We are a railway research group. Dirty insulators on our test line cause flashovers, and we need a robot that washes them from a moving work wagon.

1. We will build five a year for our own trials, and expect changes between builds. Parts should cost at most 30,000 euros a machine, with no money for moulds or dies.
2. The wagon passes at 0.5 m/s. The water must stay on an insulator for at least 2 s.
3. Two washing heads are needed, one on each side of the contact wire. Each needs 350 mm of travel across the track at 250 mm/s, wherever the wire hangs, and must bear 3 kg of water and jet reaction.
4. The insulators lie across the track. They are up to 200 mm in diameter, and their lowest edge and brackets are 300 mm above the wire. Water must reach them from both sides along the track, with its aim adjustable. The machine must sense each bracket as it nears.
5. The wire hangs 1.15 to 1.5 m above the wagon floor and up to 200 mm to either side of the middle. Find it by touch, push on it with at most 120 N, and report that force. The heads stay at least 80 mm from it. The line is dead and earthed.
6. Rising from stowed to full height may take 15 s.
7. The wagon supplies water at 150 bar and 100 l/min through a hose with a G 1/2 end, and 230 V at 16 A.
8. The machine bolts to a flat floor that we can drill for M6. Everything that moves or trails must stay within a strip 3.5 m long and 2.5 m wide. Leads to our controller and pump don't count.
9. Mass: at most 350 kg.
10. It works outdoors from -10 to 40 °C, always wet.
11. On a stop or loss of power everything must hold its place. It must be possible to block raised parts for work beneath them.

# The design

## What a passing insulator demands

At 0.5 m/s, 2 s of washing is 1 m of wagon travel. The heads must therefore run backwards along the wagon at 500 mm/s for more than 1 m. They must also rise with the wire and move sideways.

I plan on 290 kg in all, with about 145 kg on the raised deck, including water. The carriage drive feels an estimated 390 kg, because the screw and motor add inertia.

Twelve jets of 7 l/min take 84 l/min, six to a head. At 150 bar the water leaves at about 173 m/s, so each jet pushes back with 0.117 kg/s × 173 m/s = 20 N. Three jets face three along the track, so their level shares cancel. Turned up to the insulator, they still press each head down, with 4 × 20 × sin 30° + 2 × 20 × sin 45° = 68 N.

## Run, rise and reach

| Choice | Taken | Rejected, and why |
|---|---|---|
| Bed | Bolted 60 × 60 slotted aluminium | Welded steel needs its rail seats machined after welding, and every change means cutting. That works against the price aim. |
| Carriage drive | Ball screw 40 × 40 | With a toothed belt, only the shock absorbers stop the heavy carriage once the belt breaks. A screw of 20 mm lead would turn at 1,500 r/min, above its whirling limit. |
| Lift | Single hydraulic scissor, 540 mm rise | A one-stage column is over 540 mm tall when closed, against 205 mm here. The roller would start at about 1.39 m, above the lowest wire. |
| Leads to the deck | Loop on the floor | A cable chain must follow both carriage and lift. The strip has room for a loop, which costs less. |

The carriage runs on two size 20 rails, 360 mm apart. Its deck carries a contact roller at one end and a frame across the track with the two head slides. Two masts reach out beyond the frame with whisker switches. The bed servo sits in line with the screw, under the overhanging power pack, so it adds little length.

## The driven axes

| Axis | Needs | Motor and reducer give | Bearings and structure |
|---|---|---|---|
| Carriage | 390 kg × 2.5 m/s² = 975 N, to match the wagon in 0.2 s | 750 W servo, 4:1 gearbox: 1,200 N rated, 1,500 N peak | Screw 39 kN; coupling 60 N m against 2.8 × 4 = 11 N m |
| Lift | 4.2 × (1,420 + 120) N + 0.5 kN for the arms = 7 kN, worst when closed | 40 mm cylinder: 10 kN at 80 bar, 12.5 kN peak | Torque tube 231 MPa at peak, S355; the base plate beside the cylinder's foot to be tested |
| Each head | 10 kg × 2.5 m/s² = 25 N, plus the pull of six hoses | 200 W servo, 1:1 belt: 340 N rated, 1,000 N peak | Screw 8.6 kN |

The bed screw turns at 500 / 40 × 60 = 750 r/min, and the motor at 3,000. With a 33.6 mm root and 2,190 mm between bearings, the screw may turn at 15.1e7 × 33.6 / 2,190² = 1,058 r/min. That limit needs one truly fixed end, so two 7205 angular contact bearings sit back to back at the motor. A 6205 floats at the other end.

The screw lies 150 mm below the cross plates. Two 790 mm ribs tie the nut bracket to all three plates, so that the thrust can't tilt the nut on one narrow plate.

Past the limit sensors, two 80 J shock absorbers at each end meet 390 × 0.5² / 2 = 49 J, and 1,500 N × 25 mm = 38 J more if the motor pushes on.

The head servos have a large reserve. I keep it because the stiffness of pressurised hoses is unknown.

## Touching the wire gently

The roller is a 60 mm acetal tube, 578 mm long, so a wire 200 mm off centre still lies on it. Acetal is soft against the wire. From 20 to -10 °C the tube shrinks about 0.8 mm more than its axle at each end, and the bearings have 1 mm to slide.

Five springs of 0.66 N/mm carry the roller. At the full 25 mm they give 5 × 0.66 × 36.6 = 120 N, less about 25 N of weight, so the wire feels 95 N. A switch cuts the pump after 16 mm, at about 66 N.

Three rods guide the roller, each in two ball bushings 107 mm apart. A wire 200 mm off centre loads each bushing with 95 × 200 / 107 / 3 = 59 N, of 310 N. Two load cells under the lower bar give the wire's force and its place.

## Aiming under the bracket

The head posts end 210 mm above the free roller, or 226 mm above the wire when the pump stops. The insulator therefore passes over them. The whisker tips stand 368 mm above the free roller and meet the bracket.

Each nozzle is held by two slit clamps, one for its height and one for its tilt. The heads leave the bench with the upper jets 15° down and the lower ones 15° up. At set-up the jets are turned up, to about 30° and 45°, to meet over the head at the insulator. The upper tips then stand about 253 mm above the wire, still 47 mm below the insulator.

## Pieces for five machines a year

No piece needs a mould or die. Bars are sawn or turned, plates are laser-cut and drilled in jigs, and blocks are milled.

| Pieces | Material | Process |
|---|---|---|
| Beams, posts, frames, masts | 6063-T6 profile | Saw, drill, tap |
| Bridges, housings, milled brackets, nozzle clamps, manifolds | 6061-T6 | Mill, anodise |
| Cross plates, roller bars, trays | 6061-T6 | Laser, drill |
| Scissor arms and their tubes | S355 | Laser or saw, weld, ream in line, paint |
| Lift base, deck, pump box | S235 | Laser, bend, weld, paint |
| Pivot pins | Stainless 420 | Turn |
| Side plates, switch dog, head posts | Stainless 304 | Laser or bright bar |
| Roller tube, caps, cable clamps | Acetal | Turn or mill |

Guides, screws, servos, cylinder, power pack, valves, nozzles, load cells and sensors are bought. Guides and screws are chromed or stainless, because they lie under the spray.

## Water, oil and leads

Water enters by a G 1/2 block, runs through a DN12 hose to a valve block with one valve for each head, and then by DN6 to four manifolds. Each nozzle has its own hose, laid with slack for the full head stroke. The oil hose bends at 75 mm or more. Clamps with bell-mouthed bores, and two clips for the power pack's leads, take the bundle's pull at deck and bed.

## Building and servicing

Build the bed first, and fit the screw with its bearings and motor. Then screw down the rails, and set the far one to the near one. Tighten the screw's bridges only after running the carriage to each end. The welded lift, the deck, the roller, the slide frame and the heads follow, then the hoses, and last the sleeve round their loop on the floor.

For work under the raised deck, two 10 mm pins move from the base into the lower tracks, 5 mm behind the rollers.

## Check against the brief

| Target | Verdict |
|---|---|
| 30,000 euros, no tooling | Not costed: the parts, with the longer slides, the fence and the means against frost, have to be priced before release; profile, laser plate and the floor loop serve it |
| 2 s at 0.5 m/s | Met: the carriage waits at the whisker end and runs back to its home. Less 50 mm each to start and to brake, (1,197 - 100) / 500 = 2.2 s |
| 350 mm head travel for any wire position | Missed: 315 mm with the wire central, and 115 mm on the near side when it is 200 mm off. Each slide, with its head's home, must reach 350 - 115 = 235 mm further out; the frame's longer overhang, and hoses for a stroke of 350 + 235 = 585 mm, have to be worked out |
| 250 mm/s, 3 kg | Speed met: 1,500 r/min of the motor's 3,000. Load to be tested: with the jets turned up, their 68 N alone exceeds 3 kg, so clamps, slides and frame have to be worked out for it first |
| Water from both sides | To be tested, with the hoses at the steep tilts |
| Sensing the bracket | Met where the bracket crosses a whisker, 520 mm from the middle: the overlap is at least 68 mm. Whether every bracket reaches that far has to be asked of the buyer |
| Wire at 1.15 to 1.5 m | Met: roller top from 1.055 m to 1.578 m at the switch point |
| 120 N on the wire | 95 N within the spring travel. To be tested: 9 mm remain after the switch, 0.13 s at the lowest wire, and the pump must stop in that time |
| 80 mm from the wire | Met at the clamps, with 126 mm; hoses, planned at 100 mm, to be tested |
| Rise in 15 s | Met: 196 mm / 19 mm/s = 10 s |
| Water and power | Met: 84 l/min, and 12.4 A rated for the motors plus 5 × 24 / 230 = 0.5 A for the 24 V supply; starting peaks to be tested. The hoses lose an estimated 12 to 15 bar |
| Floor fixing and strip | Met for the machine as drawn: twelve M6 holes; about 3.1 × 2.0 m. With the longer slides it is about 2.0 + 2 × 0.235 = 2.47 m wide, only 30 mm inside the strip, so that width has to be checked with their hoses. The floor loop's sweep is to be tested |
| 350 kg | Met as drawn: about 290 kg estimated, and a tenth more would still pass. The longer slides, the fence and the means against frost then have to fit into 350 - 1.1 × 290 = 31 kg, which is still to be checked |
| Wet, -10 to 40 °C | To be tested. Water left standing in valves, hoses and nozzles freezes below 0 °C, and the model has no means yet to drain, blow out or heat them; one must be added |
| Holding on a stop | Met by design: three motor brakes, a check valve and a hose-burst valve; to be proved on each machine |
| Blocking for work beneath | Met by the two pins, at full height only: deck and arms press (1,420 + 120) / tan 55.6° / 2 = 530 N on each, 62 MPa in bending |

Two more weak spots stay open. Scissors, screw and heads run in the open, so the robot may work only inside a guarded area. A fence with a gate switch in the stop circuit must close that area off. It has to pass under a wire 1.15 m up, so its height, distance and weight have to be worked out. A fence that low can be climbed, so a safety sensor inside it must trip the stop circuit too. The floor loop drags and will wear, so its leads have tough jackets and need regular inspection. The loop carries 230 V and water at 150 bar, so a replaceable sleeve takes the wear before any jacket or hose in it does. It is woven polyamide, 200 mm wide when open, and wraps the bundle's 130 mm girth from below the deck to where its lines spread out, off the floor, for the bed clamp. Hook-and-loop tape closes it, so it opens for inspection and comes off without undoing a hose. Only the near whisker's 24 V pair runs outside it.

The model that follows has neither the longer slides, nor the fence with its sensor, nor the means against frost yet, and all three hold up its release. The sleeve is soft and bought, and isn't drawn.

design.py (build123d, millimetres) builds the pieces and their assembly, and ends with product, the parts list, where each made piece names the folder of its shop programs. Its other words: bodies: what moves as one, the first standing still; joins: how the copies of a body hold; joints: a tree, each at 0 in the pose drawn; stops: copies that meet at the end of a range; loops: pins that close a linkage; couples: gears, screws, belts and cables; springs: their two ends; cables: drawn only; order: each copy with the way it comes from, and how far; show: about six seconds of the product at work; along: threaded on before the wire is fixed; yearly: how many are made in a year; spec: the ratings, loads, sizes and flows of such a product; drives: what moves each axis; tools: tool points with their payload; unit: two parts of one bought reducer or screw. Part 1 of 6:

FILE: design.py
"""Washing robot for the insulators of railway overhead lines: a carriage on a profile bed, a scissor lift, and two sliding heads of six rotary jets."""

import math
from collections import namedtuple
from contextlib import contextmanager
from functools import cache

from build123d import *


X, Y, Z = Vector(1, 0, 0), Vector(0, 1, 0), Vector(0, 0, 1)
SIDES = (-1, 1)  # near and far, or left and right

# ---------------------------------------------------------------- standard sizes
G14, G12 = 13.2, 21  # pipe threads G 1/4 and G 1/2, ISO 228
PITCH = {3: 0.5, 4: 0.7, 5: 0.8, 6: 1, 8: 1.25, 10: 1.5, 12: 1.5, 16: 1.5, 20: 1.5, 25: 1.5, G14: 1.337, G12: 1.814}
TAP_DRILL = {3: 2.5, 4: 3.3, 5: 4.2, 6: 5, 8: 6.8, 10: 8.5, 12: 10.5, 16: 14.5, 20: 18.5, G14: 11.8, G12: 19}
CLEARANCE = {3: 3.4, 4: 4.5, 5: 5.5, 6: 6.6, 8: 9, 10: 11}
COUNTERBORE = {3: 6.5, 4: 8, 5: 9.5, 6: 11, 8: 14}
CAP_HEAD = {3: 5.5, 4: 7, 5: 8.5, 6: 10, 8: 13, 10: 16}  # ISO 4762
KEY = {3: 2.5, 4: 3, 5: 4, 6: 5, 8: 6, 10: 8}
BUTTON_HEAD = {3: (5.7, 1.65), 4: (7.6, 2.2), 5: (9.5, 2.75), 6: (10.5, 3.3), 8: (14, 4.4)}  # ISO 7380
COUNTERSINK = 2.24  # head of ISO 10642, in diameters
BallBearing = namedtuple("BallBearing", "bore outside width inner_ring")
DEEP_GROOVE = {6205: BallBearing(25, 52, 15, 33.6), 6001: BallBearing(12, 28, 8, 17.1), 6000: BallBearing(10, 26, 8, 15.1)}
BEARINGS = {**DEEP_GROOVE, 7205: BallBearing(25, 52, 15, 33.5)}
PORT_DEPTH, WATERWAY = 12, 6
ELBOW_OUT, ELBOW_BEND, ELBOW_LEG = 49, 16, 56  # 90 degree hose end
DOWEL = (5, 12)  # ISO 2338
LEAD_IN = 0.5
EDGE_BREAK = 0.3  # on the cut edges of the large plates, pans and beams; it is cut but not drawn

Series = namedtuple("Series", "cell mouth lip wide straight deep floor screw")
S30 = Series(30, 8.2, 2.1, 16.5, 5, 9, 8.5, 6)  # slot 8 profile
S25 = Series(25, 6.2, 1.8, 13, 4.3, 7.5, 6.6, 5)  # slot 6 profile
P60, P30, P25 = 60, 30, 25

# ---------------------------------------------------------------- bed
BED_X, BED_LENGTH = -610, 2270  # the left end mirrors the right one
OVERRUN = 60  # of the upper beams at the left
UPPER_X, UPPER_LENGTH = BED_X - OVERRUN / 2, BED_LENGTH + OVERRUN
BEAM_Y, POST_LENGTH = 165, 120
BED_POSTS = [k * 490 for k in range(-2, 3)]
FOOT_PITCH, FOOT_PAIR = 1085, 60
FOOT_LENGTH, ANCHOR_Y = 1300, 330  # ends of the feet, and holes for M6 bolts into the wagon's floor, between the corner brackets and the inlet block
SPINE_LENGTH = FOOT_PITCH - FOOT_PAIR - P30
LOWER_Z = P60 + P60 / 2
UPPER_Z = LOWER_Z + P60 + POST_LENGTH
BED_TOP = UPPER_Z + P60 / 2
BED_FACE = BEAM_Y + P60 / 2
SLOTS_60 = (-P30 / 2, P30 / 2)
GUSSET, GUSSET_T, GUSSET_HOLES = 58, 5, (15, 45)
SMALL_GUSSET, SMALL_GUSSET_T, SMALL_GUSSET_HOLE = 25, 3, 16

Guide = namedtuple("Guide", "width height pitch screw sink top block_w block_l steel_l holes_x holes_y thread")
GUIDE_20 = Guide(20, 17.5, 60, 5, 8.5, 30, 44, 78, 50, 36, 32, 6)
GUIDE_15 = Guide(15, 10, 40, 3, 4.5, 16, 32, 59, 43, 25, 25, 4)
RAIL_X, RAIL_Y, RAIL_LENGTH, RAIL_SCREWS = -625, BEAM_Y + P30 / 2, 2250, 38
NUT_BAR = (12, 5)
BLOCKS_X = (-356, 0, 356)

SCREW_Z, SCREW_D, SCREW_LEAD = 240, 40, 40  # ball screw
SCREW_NECK = (31, 5)  # at each end of the thread, so that the shoulder bears on the bearing's inner ring only
BRIDGE_WIDTH, BRIDGE_LOW, BRIDGE_HIGH = 2 * BEAM_Y - P60, -50, 58
DRIVE_BRIDGE_X, DRIVE_BRIDGE_T, BRIDGE_LIP, BRIDGE_EYE = 495, 35, 2.5, 44
BEARING_SHIM = (42.1, 51.8, 0.5)  # DIN 988 ring behind the fixed bearings: 0.3 to 0.7 is picked at assembly, so that the motor mount clamps their outer rings
IDLE_BRIDGE_X, IDLE_BRIDGE_T, END_FLOAT = -1685, 30, 1
BEARING_COVER, BEARING_COVER_BOLTS = (72, 72, 3), 54
SHOULDER_X, IDLE_SHOULDER_X = DRIVE_BRIDGE_X + BRIDGE_LIP + BEARING_SHIM[2], IDLE_BRIDGE_X + END_FLOAT + BEARINGS[6205].width
JOURNAL, DRIVE_END, DRIVE_END_D, SPACER_LENGTH = 67, 25, 20, 20
MOUNT, MOUNT_BORE, MOUNT_SPIGOT, MOUNT_SCREWS, MOUNT_SINK = (100, 130, 70), 60, 2, (70, 104), 30
ADAPTER_LENGTH, ADAPTER_SPIGOT, MOUNT_STEP, PILOT_DEPTH, SPIGOT_PLAY = 35, 3, 20, 4, 0.06
MOUNT_X = DRIVE_BRIDGE_X + DRIVE_BRIDGE_T
SERVO_X = MOUNT_X + MOUNT[2] + ADAPTER_LENGTH
COUPLING_D, COUPLING_HUB, COUPLING_GAP = 55, 25, 16
DRAIN_D = 6
# The brake stops the carriage after a limit sensor. Past that, two shock absorbers in each bridge stop it even if the motor pushes on; the rails reach to the end of their stroke.
ABSORBER_THREAD, ABSORBER_LENGTH, ABSORBER_STROKE, ABSORBER_CAP, ABSORBER_NUT = 20, 100, 25, (16, 8), (26, 8)
ABSORBER_Y, ABSORBER_Z, ABSORBER_TIPS = 95, 270, (IDLE_BRIDGE_X + IDLE_BRIDGE_T + 27, DRIVE_BRIDGE_X - 109)
STRIKER_X, STRIKER_FACE, STRIKER_T, STRIKER_DROP, STRIKER_BOLTS = (-36, 70), 45, 20, (75, 135), (-25, 25)
CARRIAGE_RANGE = [tip - s * (BLOCKS_X[-1] - STRIKER_FACE) for s, tip in zip(SIDES, ABSORBER_TIPS)]
BallNut = namedtuple("BallNut", "screw body length flange flange_t flat circle angle bolt")
NUT_40 = BallNut(SCREW_D, 73, 88, 114, 17, 84, 93, 30, 10)
NUT_16 = BallNut(16, 28, 57, 48, 10, 40, 38, 45, 5)
Servo = namedtuple("Servo", "flange flange_t pilot circle bolt shaft shaft_l body cap cap_l plugs gear seams")
SERVO_750 = Servo(80, 10, 70, 90, 6, 19, 30, 152, 66, 42, (48, 14), 56, (18, 56, 82))  # 80 mm servo flange; plugs for power and encoder
SERVO_200 = Servo(60, 7, 50, 70, 5, 14, 30, 80, 50, 22, (24,), 0, (15, 48))  # 60 mm servo flange, one plug for a hybrid cable
GEAR_RATIO = 4  # planetary stage of the bed servo

LIMITS_X, LIMIT_WIDTH, LIMIT_REACH, LIMIT_Z, LIMIT_OUT = (-1290, -1215, 72), 25, 50, (-23, 18), 28
HOME_X, HOME_SWITCH, SENSOR_TOP = 30, (56, 28, 62), 339
SWITCH_SPACER = (56, 24, 15)
JUNCTION_X, JUNCTION = -6, (64, 28, 56)
FLOOR_BOX_AT, FLOOR_BOX, FLOOR_LID, CASE_WALL = Vector(-590, -542, P60), (180, 110, 76), 24, 3
EARTH_BLOCK_AT, EARTH_BLOCK = Vector(BED_X - (FOOT_PAIR + P30) / 2, -370, P60 / 2), (24, 50, 10)  # on the side of a foot, out of the run-off water
INLET_AT, INLET_BLOCK, INLET_Z = Vector(BED_X + FOOT_PAIR / 2, -440, P60), (34, 56, 52), 37  # a 27 mm spanner turns between the port and the feet

# ---------------------------------------------------------------- carriage
BLOCK_TOP = BED_TOP + GUIDE_20.top
RISER, RISER_SINK, RISER_BOLTS = (64, 50, 60), 30, (-22, 22)
CROSS_PLATE = (78, 580, 15)
CROSS_Z = BLOCK_TOP + RISER[2]
NUT_BRACKET_W, NUT_BRACKET_T, NUT_BRACKET_LOW, NUT_BRACKET_BOLTS = 100, 40, NUT_40.flange / 2, (-35, 0, 35)
# Two ribs tie the nut bracket to all three cross plates and take the thrust's moment, so that the ball nut stays square to its screw
NUT_RIB, NUT_RIB_BOLTS = (BLOCKS_X[-1] - BLOCKS_X[0] + CROSS_PLATE[0], 12, 80), (36, 64)  # the bolts lie so far under the cross plates
NUT_RIB_Y = (NUT_BRACKET_W + NUT_RIB[1]) / 2
SILL_X, SILL_Y, SILL_LENGTH = -5, 275, 810
SILL_Z = CROSS_Z + CROSS_PLATE[2] + P30 / 2
SIDE_PLATE, SIDE_PLATES_X, SIDE_PLATE_Z, SIDE_SCREWS_X = (210, 57, 5), (-275, 0, 275), 431.5, (-50, 50)
DOG_X, DOG_WIDTH, DOG_T, DOG_SCREWS, DOG_SCREW_Z = 12, 60, 2, (-15, 15), 412

# ---------------------------------------------------------------- scissor lift
BASE_Z, BASE_T, BASE_WIDTH, BASE_RIM, BASE_SCREW_Z = SILL_Z + P30 / 2, 5, 580, 26, 452
BASE_FLOOR = BASE_Z + BASE_T
TRACK, TRACK_X, TRACK_LENGTH = (50, 25, 4), -212, 366
FIXED_X, HALF_SPAN, HALF_RISE = 350, 364, 32
LIFT_ROLLER_D, LUG_R = 40, 21  # each roller bears on one flange of its track and clears the other by 2
LOW_Z = BASE_FLOOR + TRACK[2] + LIFT_ROLLER_D / 2
MID_X, MID_Z, HIGH_Z, ROLLER_X = FIXED_X - HALF_SPAN, LOW_Z + HALF_RISE, LOW_Z + 2 * HALF_RISE, FIXED_X - 2 * HALF_SPAN
ARM_HALF, ARM_DEPTH, ARM_T = math.hypot(HALF_SPAN, HALF_RISE), 46, 15
ARM_ANGLE = math.degrees(math.atan2(HALF_RISE, HALF_SPAN))
PIN_D, PIN_HEAD, PIN_GROOVE, BUSH_D, BUSH_FLANGE = 20, (30, 4), (19, 1.3), 23, (30, 1.5)
OUTER_Y, FINGER_GAP = 207, 30  # inside face of the outer arms; the gap between the arms, and to the tracks, is that of EN 1570-1
INNER_Y = OUTER_Y - FINGER_GAP - ARM_T
SHIM = (20.1, 28, 2)  # DIN 988 rings beside each bush and under each circlip: 0.2 to 4 are picked at assembly, to take up plate, weld and coat
PIVOT_GAP = SHIM[2] + BUSH_FLANGE[1]
ARM_SPACER = (PIN_D + 0.2, PIN_HEAD[0], FINGER_GAP - PIVOT_GAP)
TRACK_GAP = FINGER_GAP + 2
LOWER_TRACK_Y, UPPER_TRACK_Y = OUTER_Y + ARM_T + TRACK_GAP + TRACK[1], INNER_Y - TRACK_GAP - TRACK[1]
LOWER_TRACK_Z, UPPER_TRACK_Z = BASE_FLOOR + TRACK[0] / 2, HIGH_Z + LIFT_ROLLER_D / 2 + TRACK[2] - TRACK[0] / 2
BORING_NOTCH = (30, 10)  # in the base's rims, to drill and ream the base lugs in line
# For work under the raised deck, the two prop pins are moved from their holes in the base into the lower tracks, behind the rollers.
PROP_D, PROP_HEAD, PROP_X, PROP_Y, PROP_PARKED = 10, (18, 14), -92, 263, (70, 248)
TIE_TUBE, TIE_TUBE_AT = (33.7, 3.2), 305
TORQUE_TUBE, TORQUE_TUBE_AT = (40, 4), 200
RAM_FOOT, RAM_HEAD = Vector(-217, 0, 470), Vector(145, 0, 582)  # cylinder and its lugs
RAM_CLOSED, RAM_STROKE, RAM_EYE_W, RAM_LUG_T, RAM_LUG_Y, RAM_PORT = 375, 200, 25, 12, 13, (46, 35)
RAM_BEAM, RAM_BEAM_GAP = (2 * (OUTER_Y - FINGER_GAP), 60, 30, 3), 23
REST_POST, REST_AT = (40, 20, 2), (303, 270)
REST_DRAIN_D = 10  # each rest post drains through the base into the sill's open slot
DECK, DECK_T, DECK_TOP = (820, 600, 44), 5, 640
DECK_TUBE, DECK_FRAME, WEB_T = (30, 80, 2), (800, 576), 6
DECK_UNDER = DECK_TOP - DECK_T
DECK_LOW = DECK_UNDER - DECK_TUBE[1]
WIRE_SENSOR_AT, WIRE_SENSOR = Vector(342, -52, DECK_UNDER), 50
LEAD_CLIP_AT, HOSE_CLIP_AT, DECK_EARTH = Vector(245, -40, DECK_UNDER), Vector(300, 104, BASE_FLOOR), Vector(DECK[0] / 2, 110, 614)

# ---------------------------------------------------------------- frames on the deck
DECK_RAIL_Y, DECK_RAIL_ENDS, DECK_RAIL_BOLTS = 275, (-410, 466), (-345, -245, -135, 150)
DECK_RAIL_X, DECK_RAIL_TOP = sum(DECK_RAIL_ENDS) / 2, DECK_TOP + P25
STAND_X, STAND_WIDTH, STAND_TOP, STAND_GAUGE = 326, 280, 800, 196
STAND_POSTS = [STAND_X + s * (STAND_WIDTH - P25) / 2 for s in SIDES]
HEAD_X = -295
FRAME_WIDTH, FRAME_END, FRAME_LOW, FRAME_TOP, FRAME_GAUGE = 290, 735, 610, 780, 204
FRAME_POSTS_Y, SHORT_RAIL_END = (495, 317.5), 305
SLOT_DRAIN_D, SLOT_DRAIN_PITCH = 4, 12  # pairs of holes across the rails, at the corners of the end frames and the stand
MAST_X, MAST_Y, MAST_Z = -888, 520, (597, 1040)
OUTRIGGER_Z, OUTRIGGER_END, TIE_X = 672.5, -178, -640
OUTRIGGER_X = (MAST_X + P25 / 2 + OUTRIGGER_END) / 2
BRACE_RUN, BRACE_PLATE, BRACE_HOLES = 187, (68, 20, 3), 48
MAST_CAP_X, MAST_CAP_LENGTH = -894, 94
WHISKER_X, WHISKER_BOX, WHISKER_Z, WHISKER_SPRING, WHISKER_LENGTH = -912, (35, 80, 95), 1072, 85, 256
WHISKER_SCREWS, WHISKER_SCREWS_Z, WHISKER_SLOT, WHISKER_FOOT, WHISKER_BOLTS = (30, 46), 60, (-28, 2), 52, (12, 42)
WHISKER_CABLE, TIED_AT, MAST_TIE_Z, OUTRIGGER_TIES_X = 9, 17.5, 912, (-760, -350)
SHELF_X, SHELF_T, SHELF_BOLTS = (200, 730), 10, [(x, y) for x in (265, 345) for y in (-230, -130, 130, 230)]
STIFFENER_LENGTH, STIFFENER_BOLTS = 510, (-215, 215)
VALVES_AT, VALVE_BLOCK, VALVE_BOLTS = Vector(100, 0, DECK_TOP), (48, 150, 48), [(17, -68), (-17, 68)]
VALVE_PITCH, VALVE_OUTLET_Z, VALVE_INLET_Z = 36, 36, 32  # one row of outlets, with room for a 17 mm spanner round each nut
WHITE_BOX_AT, WHITE_BOX, WHITE_EAR = Vector(-25, -DECK_RAIL_Y - P25 / 2 - 33, 644), (186, 66, 76), 100
BOARD, BOARD_SCREWS, BOARD_Y, BOARD_Z = (150, 54, 1.6), [(x, y) for x in (-70, 0, 70) for y in (-22, 22)], -2.5, 34
Header = namedtuple("Header", "pitch high")
JST_XH, JST_VH = Header(2.5, 6), Header(3.96, 9)  # the water valves alone have a VH socket, so that their plug and a sensor's can't change places
BOARD_SOCKETS = [(-61, 5, JST_XH), (-44, 3, JST_XH), (-31, 5, JST_XH), (-13, 3, JST_XH), (5, 3, JST_XH), (24.5, 3, JST_VH), (52, 4, JST_XH)]  # first pin, poles and series
BOARD_SOCKET_Y = 13
# Strain relief of the bundle at both ends: acetal clamps with bell-mouthed bores, and rubber-lined clips for the leads of the orange box
Clamp = namedtuple("Clamp", "length lines")  # place and diameter of each line
DECK_CLAMP = Clamp(98, {"feed": (-24, 20), "near servo": (-2, 10), "trunk": (13, 6), "far servo": (28, 10)})
BED_CLAMP = Clamp(146, {"mains": (-51, 8), "coil": (-36, 8), "valve": (-20, 10), "far servo": (-3, 10), "trunk": (12, 6), "near servo": (27, 10), "feed": (49, 20)})
CLAMP_HALF, CLAMP_WIDTH, CLAMP_END, CLAMP_GRIP, CLAMP_BELL = 17, 18, 6.5, 0.4, 3
CLAMP_ARM, CLAMP_ARM_X, CLAMP_ARM_BOLTS = (352, 44, 8), -479, (FOOT_PAIR, 22)
DECK_CLAMP_AT, BED_CLAMP_AT = Vector(135, -DECK_RAIL_Y, DECK_RAIL_TOP + CLAMP_HALF), Vector(-380, -628, P60 + CLAMP_ARM[2] + CLAMP_HALF)
BOX_LEADS_D, BOX_LEAD_CLIPS = 20, [(385, 612, 1), (235, 622, -1)]  # on the deck's rim: x and z of the screw, and whether the loop lies above it
DISTRIBUTOR, DISTRIBUTOR_Y = (44, 70, 34), 565

# ---------------------------------------------------------------- power pack box
BOX_X, BOX, BOX_T, BOX_LID = 604, (268, 444, 182), 2, 18
SKID, SKID_LENGTH, SKID_X, SKID_BOLTS = (40, 20), 552, 108, (-255, 255)
BOX_FLOOR_T, BOX_APRON = 5, 2 * SKID_X - SKID[0] - 2
BOX_FLOOR_Z = DECK_TOP + SHELF_T + SKID[1]
BOX_Z = BOX_FLOOR_Z + BOX_FLOOR_T
BOX_GLANDS_X, BOX_GLAND_Z, LID_SCREWS_Y = (-96, 96), 151, (-150, 150)
# The box is closed: its seams are welded tight, and the pump runs 10 s a lift, so the walls shed its heat.
BOX_RIM, GASKET, GASKET_INSET, GASKET_SQUEEZE = 11, (8, 4), 3.5, 1.4  # the gasket lies inside the reliefs at the lid's corners
LID_GAP, WELD_SPIGOT = 0.5, (8, 2.4)  # the weld nuts' spigots stand out of the walls, and the lid is screwed against them
HANDLE_D, HANDLE_WIDTH, HANDLE_HEIGHT, HANDLE_R, HANDLE_Y, SOCKET, SOCKET_PLAY = 14, 136, 135, 28, 249, (28, 20), 0.1
PACK_X, PACK_BOLTS, PACK_PORT = -34, (150, 70), (49, 15, 110)  # power pack
CONTACTOR_AT, CONTACTOR, CONTACTOR_BOLTS = (76, 130), (70, 110, 90), (-63, 63)
OIL_HOLE, LEAD_HOLE, BOX_DRAIN, GROMMET = (PACK_X + PACK_PORT[0] + ELBOW_OUT, -185), (42, -120), (10, 190), (14, 24, 30)
BOX_EARTHS = [(74, 5), (-30, 110)]  # inside and underneath

# ---------------------------------------------------------------- contact roller
ROLL_X, ROLL_Z, ROLL_D, ROLL_WALL, ROLL_LENGTH, ROLL_TRAVEL = 306, 1025, 60, 5, 578, 25
CELL_PLATE, CELL_PLATE_X, SEAT_BOLTS, CELL_PLATE_BOLT = (250, 50, 8), 315, (-58, -14), 114
CELL, CELL_X, CELL_Z, CELL_BOLTS, BLOCK_BOLTS = (130, 30, 30), -44, 820, (-99, -81), (-16, 16)
CELL_GLAND = (13, 24)
CELL_BLOCK, ROLL_BAR, ROLL_RODS = (56, 30, 47), (52, 590, 8), [k * DECK_RAIL_Y / 2 for k in range(-2, 3)]
LOWER_BAR_Z, UPPER_BAR_Z = CELL_Z + CELL[2] + CELL_BLOCK[2], 962
# Each middle rod runs in two self-aligning ball bushings, in the lower bar and in a guide bar under it, which take an off-centre wire's moment as a couple.
# The end rods only carry their springs and the stops, and pass their bushes with play.
MIDDLE_RODS, END_RODS = ROLL_RODS[1:-1], (ROLL_RODS[0], ROLL_RODS[-1])
ROD_D, BALL_BUSH, ROD_BUSH_BORE = 8, (16, 25), 9  # ball bushing to ISO 10285, series 3
GUIDE_BAR, GUIDE_BAR_Z, KEEPER_OUT = (25, 490, BALL_BUSH[1]), 781, 13
GUIDE_POST_Y, GUIDE_POST_LENGTH, ROD_TAIL_Z = (GUIDE_BAR[1] - GUIDE_BAR[0]) / 2, LOWER_BAR_Z - GUIDE_BAR_Z - GUIDE_BAR[2], GUIDE_BAR_Z - 2
SLEEVE_D, SLEEVE_Z, SLEEVE_EYE, COLLAR_D, CUP_T = 19, (-19, 8), 12, 22, 5
SPRING_D, SPRING_WIRE, SPRING_COILS, SPRING_FREE = 12, 1, 10, 54
ROLL_BRACKET_T, ROLL_BRACKET_BOLTS, ROLL_CAP = 4, (-16, 16), (14, 3)
# The acetal tube grows and shrinks more than its axle: the bearings stay tight in the caps, and slide on g6 journals with room before each shoulder.
CAP_PRESS, AXLE_PLAY, AXLE_FLOAT = 0.1, 0.01, 1
POCKET_DRAIN_D = 5  # in the inboard face of each cell block
CAP_POCKETS, CAP_POCKET, CAP_POCKET_R, BLOCK_FACE_SCREWS, BLOCK_FACE_Z = 10, (7, 5), 20, (-7, 7), 12
# The roller switch sees the tail of a middle rod when the wire has pressed the roller down by TRIP_AT, and opens the circuit of the pump contactor's coil.
TRIP_AT, TRIP_GAP, TRIP_Y = 16, 1.5, ROLL_RODS[3]
TRIP_Z = ROD_TAIL_Z - TRIP_AT
TRIP_BRACKET, TRIP_BOLTS, TRIP_X = (104, 44, 52), (-13, 13), 332

# ---------------------------------------------------------------- head slides; u runs inward from a slide's outer end
SLIDE_END, SLIDE_PLATE, SLIDE_TRAVEL, HEAD_U = 725, (224, 525, 10), 350, 105  # travel
SLIDE_FLOOR = FRAME_TOP + SLIDE_PLATE[2]
HOUSING = (96, 70)
SLIDE_Z = SLIDE_FLOOR + HOUSING[1] / 2
END_PLATE, END_SCREWS = (104, 82, 6), [(a * x, b * z) for x, z in ((28.5, 25), (43, 6)) for a in SIDES for b in SIDES]
SLIDE_BUFFER, SLIDE_BUFFER_X, TABLE = 20, 35, (94, 60)  # inside of the slides
DRIVE_FACE_U = HEAD_U - TABLE[1] / 2 - SLIDE_BUFFER
IDLE_FACE_U, IDLE_T = HEAD_U + SLIDE_TRAVEL + TABLE[1] / 2 + SLIDE_BUFFER, 16
HOUSING_BOLTS_X, HOUSING_BOLTS_U, SIDE_COVER_Z = (-25, 25), (46, IDLE_FACE_U + IDLE_T / 2), (-18, 18)
SLIDE_RAIL_X, SLIDE_RAIL_U, SLIDE_RAIL_LENGTH, SLIDE_RAIL_SCREWS = 30, 280, 440, 11
SLIDE_BOLTS_U, SLIDE_LEAD, RETAINER, RETAINER_BOLTS = (70, 165, 500), 10, (42, 3), 30
PULLEY_TEETH, BELT_PITCH, BELT_WIDTH, BELT_TEETH, PULLEY_U, PULLEY_FACE, PULLEY_FLANGE, PULLEY_HUB = 20, 5, 9, 110, 8, 11, 1.5, 6  # HTD 5M
PULLEY_R, PULLEY_LENGTH = PULLEY_TEETH * BELT_PITCH / math.tau, PULLEY_FACE + 2 * PULLEY_FLANGE + PULLEY_HUB
MOTOR_X = (BELT_TEETH - PULLEY_TEETH) * BELT_PITCH / 2
CASE_X, CASE_U, CASE_BOLTS_X, CASE_BOLTS_U, BELT_ROOM, BELT_COVER_SCREWS = (52, 278), (2, 40), (62, 80), 26, 40, [(x, z) for x in (105, 262) for z in (-27, 27)]
PULLEY_ROOM, HOUSING_EYE, IDLE_EYE, BELT_WAY, CASE_WAY = (42, 30), 24, 22, (12, 18), (38, 26)  # the lock nut stands out into the pulley's room, where a socket reaches it
HOUSING_DOWELS_X, RAIL_DOWELS_U, CASE_DOWELS_X, DOWEL_PROUD, CASE_PLAY = (-12, 12), (100, 460), (58, 104), 3, 3
# Each bearing housing takes one dowel in a reamed hole and the other in a slot of the dowel's width (H8) that points at that hole, so their distance may stray by 0.5.
DOWEL_SLOT, DOWEL_DEPTH = DOWEL[0] + 1, DOWEL[1] / 2 + 2
SLIDE_DRAINS, SLIDE_DRAIN_PITCH, SLIDE_DRAIN_LENGTH, SLIDE_DRAINS_X = 4, 110, 70, [(-43.5, 10), (0, 16), (43.5, 10)]  # place and width, between and beside the rails
COVER_T, SIDE_COVER_T, TOP_COVER_W, SIDE_COVER_U = 2, 3, 68, (41, IDLE_FACE_U + IDLE_T)
# Each slide sensor faces a steel flag on the head bracket across 4 mm, of its assured 6.5; slots in the flag set the switching point.
SLIDE_SENSORS_U, SLIDE_SENSOR, SLIDE_SENSOR_Z, SLIDE_SENSOR_SCREWS = (HEAD_U, HEAD_U + SLIDE_TRAVEL), (8, 20, 32), -3, (-5.5, 5.5)
SENSOR_FOOT, SENSOR_EYE = 6, (16, 16)  # from the screws down to the lead; the sensing face, and its height above them
FLAG, FLAG_Z, FLAG_EDGE, FLAG_SCREWS, FLAG_SET = (40, 38, 2), 31, 6, (-10, 10), 4
TABLE_Z = (SLIDE_FLOOR + GUIDE_15.top - SLIDE_Z, 21)
SADDLE_W, SADDLE_LEGS, SADDLE_Z, SADDLE_BOLTS = 102, (36, 46), (47, 57), (82, 46)
BRACKET_Z, BRACKET_DOG, BRACKET_RIB, BRACKET_FOOT, BRACKET_BOLTS = (66, 74), (58, 63, 25), 30, 5, (-16, 16)
LINK, LINK_Z, LINK_SCREWS = (36, 27, 3), 61, (18, 18)
MANIFOLD, MANIFOLD_PORTS, MANIFOLD_TILT, MANIFOLD_BOLTS = (40, 110, 34), (-28, 0, 28), 35, [(13, -30), (13, 30)]
LEFT_MANIFOLD, RIGHT_MANIFOLD, TRAY = (-30, 648), (-250, 204), (230, 90, 5)

# ---------------------------------------------------------------- heads
HEAD_PAD, CROSSBAR_LENGTH, CROSSBAR_BOLTS = (110, 60, 6), 744, (-35, 35)
CROSSBAR_Z = SLIDE_Z + BRACKET_Z[1] + HEAD_PAD[2] + P25 / 2
HEAD_SPAN, HEAD_DEPTH, POST_D, STUB_D, HEAD_POST = 710, 210, 14, 12, 360
END_BAR, END_BAR_BOLTS = (46, 240, 6), (-11, 11)
CLAMP, CLAMP_OFFSET, CLAMP_SCREW, SLIT = (54, 20, 20), 17, 21, 1.5
WIRE_KEEP_OUT = 200  # from a head's inner posts to the contact wire: the inner clamps take 74 of it, the hoses at the wire's height up to 100
UPPER_JETS_Z, LOWER_JETS_Z, JET_TILT, UPPER_REACH = 1208, 1044, 15, 55
ELBOW_X, ELBOW_Z, ELBOW_T, JET_Z, HOSE_X, ELBOW_SCREW = (-41, 11), (23, 51), 22, 39, -30, (6, 28.5)
SWIVEL_W, SWIVEL_LOW, SWIVEL_TAB, SWIVEL_SCREW = 20, -19, (8, 12), -12.5
HOSE_D, HOSE_R, HOSE_END, LEAD_D = 14, 75, 62, 6  # DN6 to EN 857 2SC: 400 bar, and its least bend radius
FEED_D, FEED_R, FEED_END, FEED_BORE, FEED_THREAD = 20, 130, 80, 12, 13  # DN12 to EN 857 2SC, 275 bar, for the 84 l/min of twelve jets


# ================================================================ modelling helpers
Bore = namedtuple("Bore", "at way d depth screw thread through sink cone ream", defaults=(0, 0, True, None, 0, False))


def place(at=(0, 0, 0), x=None, z=Z):
    """A place whose own z and x axes point as given."""
    return Plane(origin=at, x_dir=x or (X if abs(z.X) < 0.5 else Y), z_dir=z).location


def point(where, *at):
    return (where * Pos(*at)).position


def heading(where, way):
    return point(where, way) - where.position


def grid(dx, dy, z=0):
    return [(a * dx / 2, b * dy / 2, z) for a in SIDES for b in SIDES]


def row(count, pitch):
    return [(k - (count - 1) / 2) * pitch for k in range(count)]


def plain(d, points, way, depth, **more):
    return [Bore(Vector(p), way, d, depth, **more) for p in points]


def clear(m, points, way, depth, sink=0, **more):
    """Clearance holes for screws of size m, counterbored so deep."""
    return plain(CLEARANCE[m], points, way, depth, screw=m, sink=(COUNTERBORE[m], sink) if sink else None, **more)


def tapped(m, points, way, depth, through=False):
    return plain(TAP_DRILL[m], points, way, depth if through else depth + math.ceil(2 * PITCH[m]), screw=m, thread=depth, through=through)


def reamed(d, points, way, depth):
    return plain(d, points, way, depth, ream=True)


def spun(outline, mode=Mode.ADD):
    """Revolves an outline of (radius, z) points about z."""
    with BuildSketch(Plane.XZ) as half:
        Polygon(*outline, align=None)
    return revolve(half.sketch, Axis.Z, mode=mode)


@cache
def hole_shape(d, depth, screw, thread, through, sink, cone):
    steps = [(screw / 2, 0), (screw / 2, -thread), (d / 2, -thread)] if thread else [(d / 2, 0)]
    if sink:
        steps = [(sink[0] / 2, 0), (sink[0] / 2, -sink[1]), (d / 2, -sink[1])]
    if cone:
        steps = [(cone / 2, 0), (d / 2, (d - cone) / 2)]
    tip = [(0, -depth)] if through else [(0, -depth - 0.3 * d)]
    wall = steps[:2] if thread == depth else steps + [(d / 2, -depth)]
    with BuildPart() as hole:
        spun([(0, 0), *wall, *tip])
    return hole.part.solid()


def drill(holes):
    """Cuts a list of holes into the piece that is being built."""
    if holes:
        add([place(h.at, z=-h.way) * hole_shape(*h[2:9]) for h in holes], mode=Mode.SUBTRACT)


def block(xs, ys, zs, mode=Mode.ADD):
    """A box between limits; a single number is a width about the middle."""
    xs, ys, zs = [sorted(v) if isinstance(v, (tuple, list)) else (-v / 2, v / 2) for v in (xs, ys, zs)]
    with Locations((xs[0], ys[0], zs[0])):
        Box(xs[1] - xs[0], ys[1] - ys[0], zs[1] - zs[0], align=Align.MIN, mode=mode)


def disc(d, length, at=(0, 0, 0), way=Z, mode=Mode.ADD):
    with Locations(place(at, z=way)):
        Cylinder(d / 2, length, align=(Align.CENTER, Align.CENTER, Align.MIN), mode=mode)


def bore(d, length, at=(0, 0, 0), way=Z):
    disc(d, length, at, way, Mode.SUBTRACT)


def lead_in(d, mouth, way=-Z):
    with Locations(place(mouth, z=way)):
        Cone(d / 2 + LEAD_IN, d / 2, LEAD_IN, align=(Align.CENTER, Align.CENTER, Align.MIN), mode=Mode.SUBTRACT)


def hexagon(flats, z0, z1, mode=Mode.ADD):
    with BuildSketch(Plane.XY.offset(z0)) as outline:
        RegularPolygon(flats / 2, 6, major_radius=False)
    extrude(outline.sketch, z1 - z0, mode=mode)


def prism(outline, plane, width, mode=Mode.ADD):
    with BuildSketch(plane.offset(-width / 2)) as side:
        Polygon(*outline, align=None)
    extrude(side.sketch, width, dir=plane.z_dir, mode=mode)


def folded(path, t, plane, width):
    """A strip bent along path, with its thickness to the left and an inside radius of one thickness."""
    corners = [Vector(p) for p in path]
    ways = [(b - a).normalized() for a, b in zip(corners, corners[1:])]
    lefts = [Z.cross(w) for w in ways]
    inside = [p + (a + b) * (t / (1 + a.dot(b))) for p, a, b in zip(corners, lefts[:1] + lefts, lefts + lefts[-1:])]
    with BuildSketch(plane.offset(-width / 2)) as side:
        Polygon(*[(p.X, p.Y) for p in corners + inside[::-1]], align=None)
        for k in range(1, len(path) - 1):
            for p, radius in zip((corners[k], inside[k]), (2 * t, t) if ways[k - 1].cross(ways[k]).Z > 0 else (t, 2 * t)):
                fillet(side.vertices().sort_by_distance(p)[0], radius)
    extrude(side.sketch, width, dir=plane.z_dir)


def channel(width, height):
    return [(-width / 2, height), (-width / 2, 0), (width / 2, 0), (width / 2, height)]


def pan(length, width, height, t):
    """A tray with four rims; the long ones run on to close the corners."""
    folded(channel(width, height), t, Plane.YZ, length - 5 * t)
    folded(channel(length, height), t, Plane.XZ, width - 5 * t)
    for s in SIDES:
        block(length, (s * width / 2, s * (width / 2 - t)), (3 * t, height))


def plate(size, holes, radius=2):
    with BuildPart() as flat:
        with BuildSketch():
            RectangleRounded(size[0], size[1], radius)
        extrude(amount=size[2])
        drill(holes)
    return flat.part


def ring(inside, outside, length):
    with BuildPart() as sleeve:
        disc(outside, length)
        bore(inside, length)
    return sleeve.part


def collar(inside, outside, length):
    with BuildPart() as sleeve:
        add(ring(inside, outside, length))
        chamfer(sleeve.edges().filter_by(GeomType.CIRCLE), LEAD_IN)
    return sleeve.part


def rod(d, length, holes=()):
    with BuildPart() as bar:
        disc(d, length)
        chamfer(bar.edges().filter_by(GeomType.CIRCLE), LEAD_IN)
        drill(holes)
    return bar.part


def box_tube(w, h, wall, length, holes=()):
    """Along x, w wide in y and h high."""
    with BuildPart() as tube:
        with BuildSketch(Plane.YZ):
            RectangleRounded(w, h, 1.5 * wall)
            RectangleRounded(w - 2 * wall, h - 2 * wall, wall / 2, mode=Mode.SUBTRACT)
        extrude(amount=length / 2, both=True)
        drill(holes)
    return tube.part


def cores(series, cells):
    return [(a, b) for a in row(cells[0], series.cell) for b in row(cells[1], series.cell)]


@cache
def section(series, cells):
    """Slotted profile, so many cells wide and high; each core is at the tap's size."""
    s, w, h = series, cells[0] * series.cell, cells[1] * series.cell
    half = [(s.mouth / 2, 0), (s.mouth / 2, -s.lip), (s.wide / 2, -s.lip), (s.wide / 2, -s.straight), (s.floor / 2, -s.deep)]
    arm = [(-9, 19.5), (-4.5, 24), (-4.5, 27.8), (4.5, 27.8), (4.5, 24), (9, 19.5)]
    with BuildSketch() as face:
        RectangleRounded(w, h, 1.5)
        for turn, count, out in ((0, cells[0], h), (90, cells[1], w), (180, cells[0], h), (270, cells[1], w)):
            with Locations(*[Rot(0, 0, turn) * Pos(along, out / 2) for along in row(count, s.cell)]):
                Polygon(*[(-a, b) for a, b in half], *half[::-1], align=None, mode=Mode.SUBTRACT)
        with Locations(*cores(s, cells)):
            Circle(TAP_DRILL[s.screw] / 2, mode=Mode.SUBTRACT)
        if cells == (2, 2):
            with Locations(*[Rot(0, 0, turn) for turn in (0, 90, 180, 270)]):
                Polygon((9, 0), *arm[::-1], (-9, 0), align=None, mode=Mode.SUBTRACT)
        if cells == (1, 2):
            side = [(b - s.cell / 2, a) for a, b in arm]
            Polygon(*side, *[(-a, -b) for a, b in side], align=None, mode=Mode.SUBTRACT)
    return face.sketch


Member = namedtuple("Member", "series cells length holes")


def profile(member):
    """A length of slotted profile along x, about its middle."""
    face = section(member.series, member.cells)
    with BuildPart() as bar:
        extrude(Plane.YZ * face, member.length / 2, dir=X, both=True)
        drill(member.holes)
    return bar.part


def cross_holes(series, cells, spots, way):
    """Holes across a profile, counterbored to the slot's floor; spots lie on its middle plane."""
    across = series.cell * (cells[0] if abs(way.Y) > 0.5 else cells[1])
    return clear(series.screw, [Vector(p) - way * across / 2 for p in spots], way, across, series.deep)


def end_taps(series, cells, length, ends=SIDES):
    deep = 4 * series.screw - 2
    return [h for s in ends for h in tapped(series.screw, [(s * length / 2, a, b) for a, b in cores(series, cells)], X * -s, deep, True)]


def light_holes(spots, way):
    return cross_holes(S25, (1, 1), [(x, 0, 0) for x in spots], way)


def slot_drains(posts):
    return plain(SLOT_DRAIN_D, [(x + dx, P25 / 2, 0) for x in posts for dx in row(2, SLOT_DRAIN_PITCH)], -Y, P25)


def light_member(length, holes=(), ends=()):
    return Member(S25, (1, 1), length, [*holes, *end_taps(S25, (1, 1), length, ends)])


# ================================================================ bought parts
def make_cap_screw(m, length):
    r, tip = CAP_HEAD[m] / 2, min(0.12 * m, 0.6)
    with BuildPart() as screw:
        spun([(0, -length), (m / 2 - tip, -length), (m / 2, tip - length), (m / 2, 0), (r, 0), (r, 0.9 * m), (0.9 * r, m), (0, m)])
        hexagon(KEY[m], 0.45 * m, m, Mode.SUBTRACT)
    return screw.part


def make_button_screw(m, length):
    (d, high), tip = BUTTON_HEAD[m], min(0.12 * m, 0.6)
    with BuildPart() as screw:
        with BuildSketch(Plane.XZ):
            with BuildLine():
                Polyline((0.2 * d, high), (0, high), (0, -length), (m / 2 - tip, -length), (m / 2, tip - length), (m / 2, 0), (d / 2, 0), (d / 2, 0.15 * high))
                RadiusArc((0.2 * d, high), (d / 2, 0.15 * high), 0.65 * d)
            make_face()
        revolve(axis=Axis.Z)
        hexagon(KEY[m] * 0.7, 0.4 * high, high, Mode.SUBTRACT)
    return screw.part


def make_countersunk_screw(m, length):
    r = COUNTERSINK * m / 2
    with BuildPart() as screw:
        spun([(0, -length), (m / 2 - 0.6, -length), (m / 2, 0.6 - length), (m / 2, m / 2 - r), (r, 0), (0, 0)])
        hexagon(KEY[m - 1], -0.4 * m, 0, Mode.SUBTRACT)
    return screw.part


def make_dowel_pin():
    return rod(*DOWEL)


HAMMER_NUTS = {S30: (16, 7.8, 4.2, 1.8, 1.6), S25: (10, 5.8, 3.1, 1, 1.3)}  # length, width, thickness, bevel, neck


def make_hammer_nut(series, m):
    length, width, thick, bevel, neck = HAMMER_NUTS[series]
    half = [(length / 2, 0), (length / 2, bevel - thick), (length / 2 - bevel, -thick)]
    with BuildPart() as nut:
        prism([*[(-a, b) for a, b in half], *half[::-1]], Plane.YZ, width)
        for long, amount, mode in ((length, -thick, Mode.INTERSECT), (width, neck, Mode.ADD)):
            with BuildSketch() as plan:
                Rectangle(width, long)
                fillet([v for v in plan.vertices() if v.X * v.Y > 0], width * 0.47)
            extrude(amount=amount, mode=mode)
        bore(m, thick + neck, (0, 0, -thick))
    return nut.part


def gusset_holes(t, spots):
    return clear(6 if t > 3 else 5, [(0, s, t) for s in spots], -Z, t) + clear(6 if t > 3 else 5, [(0, t, s) for s in spots], -Y, t)


def gusset(leg, width, t, spots):
    """Die-cast corner bracket: its legs lie along y and z."""
    with BuildPart() as bracket:
        prism([(0, 0), (leg, 0), (leg, t), (t, leg), (0, leg)], Plane.YZ, width)
        block(width - t - 1, (t, leg), (t, leg), Mode.SUBTRACT)
        drill(gusset_holes(t, spots))
    return bracket.part


def make_corner_bracket():
    return gusset(GUSSET, P30 - 2, GUSSET_T, GUSSET_HOLES)


def make_small_corner_bracket():
    return gusset(SMALL_GUSSET, P25 - 5, SMALL_GUSSET_T, [SMALL_GUSSET_HOLE])


def rail_outline(g, play=0.0):
    w, waist, h = g.width / 2 + play, 0.38 * g.width + play, g.height
    half = [(w, 0), (w, 0.45 * h), (waist, 0.58 * h), (waist, 0.68 * h), (w, 0.8 * h), (w, h + play)]
    return half + [(-a, b) for a, b in half[::-1]]


def rail_holes(g, count):
    return clear(g.screw, [(x, 0, g.height) for x in row(count, g.pitch)], -Z, g.height, g.sink)


def guide_rail(g, length, count):
    with BuildPart() as rail:
        prism(rail_outline(g), Plane.YZ, length)
        drill(rail_holes(g, count))
    return rail.part


def block_holes(g):
    return plain(g.screw, grid(g.holes_x, g.holes_y, g.top), -Z, g.thread, screw=g.screw, thread=g.thread)


def guide_block(g):
    with BuildPart() as runner:
        block(g.steel_l, g.block_w, (4.3, g.top))
        block(g.block_l, g.block_w - 1.5, (4.3, g.top - 1))  # end caps and seals
        prism(rail_outline(g, 0.1), Plane.YZ, g.block_l, Mode.SUBTRACT)
        drill(block_holes(g))
    return runner.part


def make_bed_rail():
    return guide_rail(GUIDE_20, RAIL_LENGTH, RAIL_SCREWS)


def make_bed_rail_block():
    return guide_block(GUIDE_20)


def make_slide_rail():
    return guide_rail(GUIDE_15, SLIDE_RAIL_LENGTH, SLIDE_RAIL_SCREWS)


def make_slide_rail_block():
    return guide_block(GUIDE_15)


def make_buffer(size, m):
    with BuildPart() as buffer:
        disc(size, size)
        fillet(buffer.edges().sort_by(Axis.Z)[-1], 1)
        disc(m, 2 * m, way=-Z)
    return buffer.part


def make_absorber_body():
    """Threaded all along; its front, on which the cap stops, is z = 0."""
    with BuildPart() as body:
        disc(ABSORBER_THREAD, ABSORBER_LENGTH, way=-Z)
        chamfer(body.edges().filter_by(GeomType.CIRCLE), 1)
        bore(6.1, 2 * ABSORBER_STROKE, way=-Z)
    return body.part


def make_absorber_rod():
    with BuildPart() as plunger:
        disc(6, 2 * ABSORBER_STROKE - 1, (0, 0, 1 - ABSORBER_STROKE))
        disc(*ABSORBER_CAP, (0, 0, ABSORBER_STROKE))
        fillet(plunger.edges().sort_by(Axis.Z)[-1], 1.5)
    return plunger.part


def make_absorber_nut():
    with BuildPart() as nut:
        hexagon(ABSORBER_NUT[0], 0, ABSORBER_NUT[1])
        bore(ABSORBER_THREAD, ABSORBER_NUT[1])
    return nut.part


def make_inner_ring(number):
    inside, _, width, split = BEARINGS[number]
    return ring(inside, split, width)


def make_outer_ring(number):
    _, outside, width, split = BEARINGS[number]
    return ring(split + 0.6, outside, width)

def ball_screw(d, thread, journal, drive_end, tail, neck=(0, 0)):
    """The fixed bearing's shoulder is z = 0; journal, drive end, tail and the neck at each end of the thread are (diameter, length)."""
    low, high = -journal[1] - drive_end[1], thread + 2 * neck[1]
    with BuildPart() as screw:
        disc(d, thread, (0, 0, neck[1]))
        if neck[1]:
            disc(neck[0], high)
        disc(*journal, way=-Z)
        disc(*drive_end, (0, 0, low))
        disc(*tail, (0, 0, high))
        ends = screw.edges().filter_by(GeomType.CIRCLE).sort_by(Axis.Z)
        chamfer([ends[0], ends[-1]], LEAD_IN)
        block((drive_end[0] / 2 - 0.5, d), d, (low, low + drive_end[1] - 0.5), Mode.SUBTRACT)  # flat for the set screw
    return screw.part


BED_THREAD = SHOULDER_X - IDLE_SHOULDER_X - 2 * SCREW_NECK[1]
SLIDE_THREAD, SLIDE_JOURNAL = IDLE_FACE_U + IDLE_T - END_FLOAT - BEARINGS[6000].width - DRIVE_FACE_U, DRIVE_FACE_U - PULLEY_U - PULLEY_LENGTH


def make_bed_screw():
    return ball_screw(SCREW_D, BED_THREAD, (BEARINGS[7205].bore, JOURNAL), (DRIVE_END_D, DRIVE_END), (BEARINGS[6205].bore, BEARINGS[6205].width), SCREW_NECK)


def make_slide_screw():
    return ball_screw(NUT_16.screw, SLIDE_THREAD, (BEARINGS[6001].bore, SLIDE_JOURNAL), (10, PULLEY_LENGTH), (BEARINGS[6000].bore, BEARINGS[6000].width))


def nut_bolts(n, z):
    a = math.radians(n.angle)
    return grid(n.circle * math.cos(a), n.circle * math.sin(a), z)


def ball_nut_holes(n):
    return clear(n.bolt, nut_bolts(n, -n.flange_t), Z, n.flange_t)


def ball_nut(n):
    """The flange seats on z = 0 and the body rises from it."""
    with BuildPart() as nut:
        disc(n.flange, n.flange_t, way=-Z)
        block(n.flange, n.flat, (-n.flange_t, 0), Mode.INTERSECT)
        disc(n.body - 0.04, n.length - n.flange_t)
        chamfer(nut.edges().sort_by(Axis.Z)[-1], 0.8)
        bore(n.screw, n.length, (0, 0, -n.flange_t))
        drill(ball_nut_holes(n))
    return nut.part


def make_bed_screw_nut():
    return ball_nut(NUT_40)


def make_slide_screw_nut():
    return ball_nut(NUT_16)


LOCK_NUT_T = 7


def make_lock_nut(d, outside, nose):
    with BuildPart() as nut:
        spun([(d / 2, 0), (nose / 2, 0), (outside / 2, 2), (outside / 2, LOCK_NUT_T), (d / 2, LOCK_NUT_T)])
        with PolarLocations(outside / 2, 4):
            Box(3, 4, 3 * LOCK_NUT_T, mode=Mode.SUBTRACT)
    return nut.part


CARRIER, CARRIER_Z, SUN = (54, 20), -48, (18, 12)  # planet carrier and sun wheel of the bed servo; the planets are left out


def servo_bolts(m, z):
    return grid(m.circle / math.sqrt(2), m.circle / math.sqrt(2), z)


def servo_holes(m):
    return clear(m.bolt, servo_bolts(m, -m.flange_t), Z, m.flange_t)


def servo_plugs(m):
    return [(m.flange / 2 + 12, 0, -m.body + back) for back in m.plugs]


def servo_core(m):
    """Start and length of the rotor's iron."""
    motor = m.body - m.gear
    return 0.3 * motor - m.body, 0.5 * motor


def servo_case(m):
    """The flange's face is z = 0; the plugs stand on +x."""
    notch, (core, core_l) = m.circle / math.sqrt(8) - m.bolt - 0.5, servo_core(m)
    with BuildPart() as case:
        block(m.flange, m.flange, (-m.body, 0))
        chamfer(case.edges().filter_by(Axis.Z), 3)
        for a, b, _ in grid(2, 2):
            block((a * notch, a * m.flange), (b * notch, b * m.flange), (-m.body, -m.flange_t), Mode.SUBTRACT)
        for z in m.seams:  # of the end shields and the gear housing
            with BuildSketch(Plane.XY.offset(-z)):
                Rectangle(m.flange + 2, m.flange + 2)
                Rectangle(m.flange - 2, m.flange - 2, mode=Mode.SUBTRACT)
            extrude(amount=1, mode=Mode.SUBTRACT)
        disc(m.cap, m.cap_l, (0, 0, -m.body), -Z)  # encoder cap
        fillet(case.edges().sort_by(Axis.Z)[0], 6)
        disc(m.pilot - 0.04, 3)
        for x, _, z in servo_plugs(m):
            block((m.flange / 2 - 2, x), 18, (z - 9, z + 9))
        bore(m.shaft + 0.1, m.body + 13, (0, 0, -m.body - 10))
        bore(m.flange / 2 + 1, core_l + 2, (0, 0, core - 1))
        if m.gear:
            bore(CARRIER[0] + 1, CARRIER[1] + 2, (0, 0, CARRIER_Z - 1))
        drill(servo_holes(m))
    return case.part


def servo_shaft(m, start):
    disc(m.shaft, m.shaft_l - start - LEAD_IN, (0, 0, start))
    spun([(0, m.shaft_l - LEAD_IN), (m.shaft / 2, m.shaft_l - LEAD_IN), (m.shaft / 2 - LEAD_IN, m.shaft_l), (0, m.shaft_l)])
    block((m.shaft / 2 - 0.5, m.shaft), m.shaft, (4, m.shaft_l), Mode.SUBTRACT)  # flat for the set screw


def servo_rotor(m):
    core, core_l = servo_core(m)
    with BuildPart() as rotor:
        disc(m.flange / 2, core_l, (0, 0, core))
        if m.gear:
            disc(m.shaft, m.body + 8 + CARRIER_Z, (0, 0, -m.body - 8))
            disc(*SUN, (0, 0, CARRIER_Z))
        else:
            servo_shaft(m, -m.body - 8)
    return rotor.part


def make_bed_servo_output():
    with BuildPart() as output:
        disc(*CARRIER, (0, 0, CARRIER_Z))
        servo_shaft(SERVO_750, CARRIER_Z)
        bore(SERVO_750.shaft + 0.2, SUN[1] + 0.5, (0, 0, CARRIER_Z))
    return output.part


def make_bed_servo_case():
    return servo_case(SERVO_750)


def make_bed_servo_rotor():
    return servo_rotor(SERVO_750)


def make_slide_servo_case():
    return servo_case(SERVO_200)


def make_slide_servo_rotor():
    return servo_rotor(SERVO_200)


def make_set_screw(m, length):
    with BuildPart() as screw:
        spun([(0, -length), (m / 2 - 0.6, -length), (m / 2, 0.6 - length), (m / 2, 0), (0, 0)])
        hexagon(m / 2, -length / 2, 0, Mode.SUBTRACT)
    return screw.part


def hub_holes(m, outside, shaft, z):
    return tapped(m, [(outside / 2, 0, z)], -X, (outside - shaft) / 2 + 1, True)


def jaws(start, count, angle, z0, z1):
    for k in range(count):
        a, b = [math.radians(start + k * 360 / count + s * angle / 2) for s in SIDES]
        wedge = [(r * math.cos(t), r * math.sin(t)) for r, t in ((13, a), (COUPLING_D, a), (COUPLING_D, b), (13, b))]
        prism(wedge, Plane.XY.offset((z0 + z1) / 2), z1 - z0)


def make_coupling_hub(shaft, start):
    with BuildPart() as hub:
        disc(COUPLING_D, COUPLING_HUB)
        jaws(start, 3, 30, COUPLING_HUB, COUPLING_HUB + COUPLING_GAP - 2)
        disc(COUPLING_D, COUPLING_HUB + COUPLING_GAP, mode=Mode.INTERSECT)
        bore(shaft + 0.02, COUPLING_HUB)
        drill(hub_holes(6, COUPLING_D, shaft, COUPLING_HUB / 2))
    return hub.part


def make_coupling_spider():
    with BuildPart() as spider:
        jaws(30, 6, 30, 0, COUPLING_GAP)
        disc(25, COUPLING_GAP)
        for k in range(6):
            a = math.radians(30 + 60 * k)
            disc(5, COUPLING_GAP, (12.5 * math.cos(a), 12.5 * math.sin(a), 0))
        disc(COUPLING_D - 1, COUPLING_GAP, mode=Mode.INTERSECT)
        bore(21, COUPLING_GAP)
    return spider.part


BELT_LAND, BELT_BACK, BELT_TOOTH = 0.57, 1.17, [(0.58, 1.9), (1.1, 1.5), (1.4, 0)]
PULLEY_HUB_D = 26


def make_pulley(shaft, flange_z):
    """With one flange: the two pulleys have it on opposite sides, so the belt slides on and is still guided both ways."""
    top = PULLEY_R - BELT_LAND
    with BuildPart() as pulley:
        with BuildSketch(Plane.XY.offset(PULLEY_FLANGE)):
            Circle(top)
            with PolarLocations(top, PULLEY_TEETH, 180 / PULLEY_TEETH):
                RectangleRounded(4.4, 3.2, 1.2, mode=Mode.SUBTRACT)
        extrude(amount=PULLEY_FACE)
        disc(36, PULLEY_FLANGE, (0, 0, flange_z))
        disc(PULLEY_HUB_D, PULLEY_HUB + PULLEY_FLANGE, (0, 0, PULLEY_LENGTH), -Z)
        bore(shaft + 0.02, PULLEY_LENGTH)
        drill(hub_holes(4, PULLEY_HUB_D, shaft, PULLEY_LENGTH - PULLEY_HUB / 2))
    return pulley.part


def on_belt(s, out):
    """The point so far along the belt's loop, and so far outside its pitch line."""
    r, half = PULLEY_R + out, MOTOR_X + math.pi * PULLEY_R
    if s >= half:
        x, y = on_belt(s - half, out)
        return MOTOR_X - x, -y
    turn = max(s - MOTOR_X, 0) / PULLEY_R
    return min(s, MOTOR_X) + r * math.sin(turn), r * math.cos(turn)


def make_belt():
    tooth = [(-u, h) for u, h in BELT_TOOTH[::-1]] + BELT_TOOTH
    with BuildPart() as belt:
        with BuildSketch():
            SlotCenterPoint((MOTOR_X / 2, 0), (0, 0), 2 * (PULLEY_R + BELT_BACK))
            Polygon(*[on_belt((k + 0.5) * BELT_PITCH + u, 0.06 - BELT_LAND - h) for k in range(BELT_TEETH) for u, h in tooth][::-1], align=None, mode=Mode.SUBTRACT)
        extrude(amount=BELT_WIDTH / 2, both=True)
    return belt.part


def ram_eye(x, way):
    disc(40, RAM_EYE_W, (x, -RAM_EYE_W / 2, 0), Y)
    block((x, x + way * 25), RAM_EYE_W, 32)
    bore(PIN_D + 0.2, RAM_EYE_W, (x, -RAM_EYE_W / 2, 0), Y)


RAM_HOLES = plain(WATERWAY, [(RAM_PORT[0], -RAM_PORT[1], 0)], Y, 20) + tapped(G14, [(RAM_PORT[0], -RAM_PORT[1], 0)], Y, 11, True)


def make_cylinder_barrel():
    with BuildPart() as barrel:
        disc(50, RAM_CLOSED - 60, (24, 0, 0), X)
        chamfer(barrel.edges().filter_by(GeomType.CIRCLE), 2)
        disc(22, RAM_PORT[1], (RAM_PORT[0], 0, 0), -Y)
        disc(14, RAM_PORT[1], (270, 0, 0), -Y)  # breather
        bore(40, RAM_STROKE + 32, (42, 0, 0), X)
        bore(25.1, 70, (272, 0, 0), X)
        ram_eye(0, 1)
        drill(RAM_HOLES)
    return barrel.part


def make_cylinder_rod():
    with BuildPart() as ram:
        disc(39.9, 32, (42, 0, 0), X)
        disc(25, RAM_CLOSED - 64, (42, 0, 0), X)
        ram_eye(RAM_CLOSED, -1)
    return ram.part


def make_flanged_bush(inside, outside, length, flange, flange_t):
    """The flange lies on z = 0, the sleeve below it."""
    with BuildPart() as bush:
        disc(flange, flange_t)
        disc(outside, length - flange_t, way=-Z)
        bore(inside, length, (0, 0, flange_t), -Z)
    return bush.part


def make_circlip():
    r = PIN_GROOVE[0] / 2
    with BuildPart() as clip:
        with BuildSketch():
            with Locations((0, 0.5)):
                Circle(r + 2.1)
            with Locations((0, -r - 1)):
                Rectangle(11.6, 5.5)
            Circle(r, mode=Mode.SUBTRACT)
            Rectangle(3.6, 2 * r, align=(Align.CENTER, Align.MAX), mode=Mode.SUBTRACT)
            with Locations((-3.8, -r - 1.7), (3.8, -r - 1.7)):
                Circle(1, mode=Mode.SUBTRACT)
        extrude(amount=1.2)
    return clip.part


MALE_LENGTH = 10


def make_hose_end():
    """G 1/4 adapter, swivel nut and crimped ferrule; the port's face is z = 0."""
    with BuildPart() as end:
        spun([(3, -MALE_LENGTH), (G14 / 2, -MALE_LENGTH), (G14 / 2, 0), (6, 0), (6, 29), (7.5, 29), (7.5, 32), (8.5, 34), (8.5, HOSE_END), (7.1, HOSE_END), (7.1, 40), (3, 40)])
        hexagon(17, 0, 6)
        hexagon(17, 11, 25)
        bore(WATERWAY, 30)
    return end.part


def make_hose_elbow():
    """The same with a tube bent through 90 degrees; its ferrule points along x."""
    with BuildPart() as end:
        with BuildLine(Plane.XZ):
            FilletPolyline((0, 0), (0, ELBOW_OUT), (ELBOW_LEG - 22, ELBOW_OUT), radius=ELBOW_BEND)
        with BuildSketch():
            Circle(5)
            Circle(WATERWAY / 2, mode=Mode.SUBTRACT)
        sweep()
        disc(G14, MALE_LENGTH, way=-Z)
        hexagon(17, 0, 6)
        hexagon(17, 11, 25)
        disc(17, 30, (ELBOW_LEG, 0, ELBOW_OUT), -X)
        bore(WATERWAY, 36, (0, 0, -MALE_LENGTH))
        bore(WATERWAY, 31, (ELBOW_LEG, 0, ELBOW_OUT), -X)
        bore(HOSE_D + 0.2, 22, (ELBOW_LEG, 0, ELBOW_OUT), -X)
    return end.part


def make_feed_end():
    """The same for DN12, with a G 1/2 adapter."""
    r = FEED_D / 2
    with BuildPart() as end:
        spun([(0, -FEED_THREAD), (G12 / 2, -FEED_THREAD), (G12 / 2, 0), (9, 0), (9, 36), (r + 2.5, 40), (r + 2.5, FEED_END), (r + 0.1, FEED_END), (r + 0.1, 48), (0, 48)])
        hexagon(27, 0, 8)
        hexagon(27, 14, 32)
        bore(FEED_BORE, FEED_END, (0, 0, -FEED_THREAD))
    return end.part


def make_port_plug():
    with BuildPart() as plug:
        disc(18, 3)
        disc(G14, MALE_LENGTH, way=-Z)
        hexagon(6, -4, 3, Mode.SUBTRACT)
    return plug.part


JET_SHELL = [(12.5, 11), (12.5, 44), (6, 72), (6, 74)]
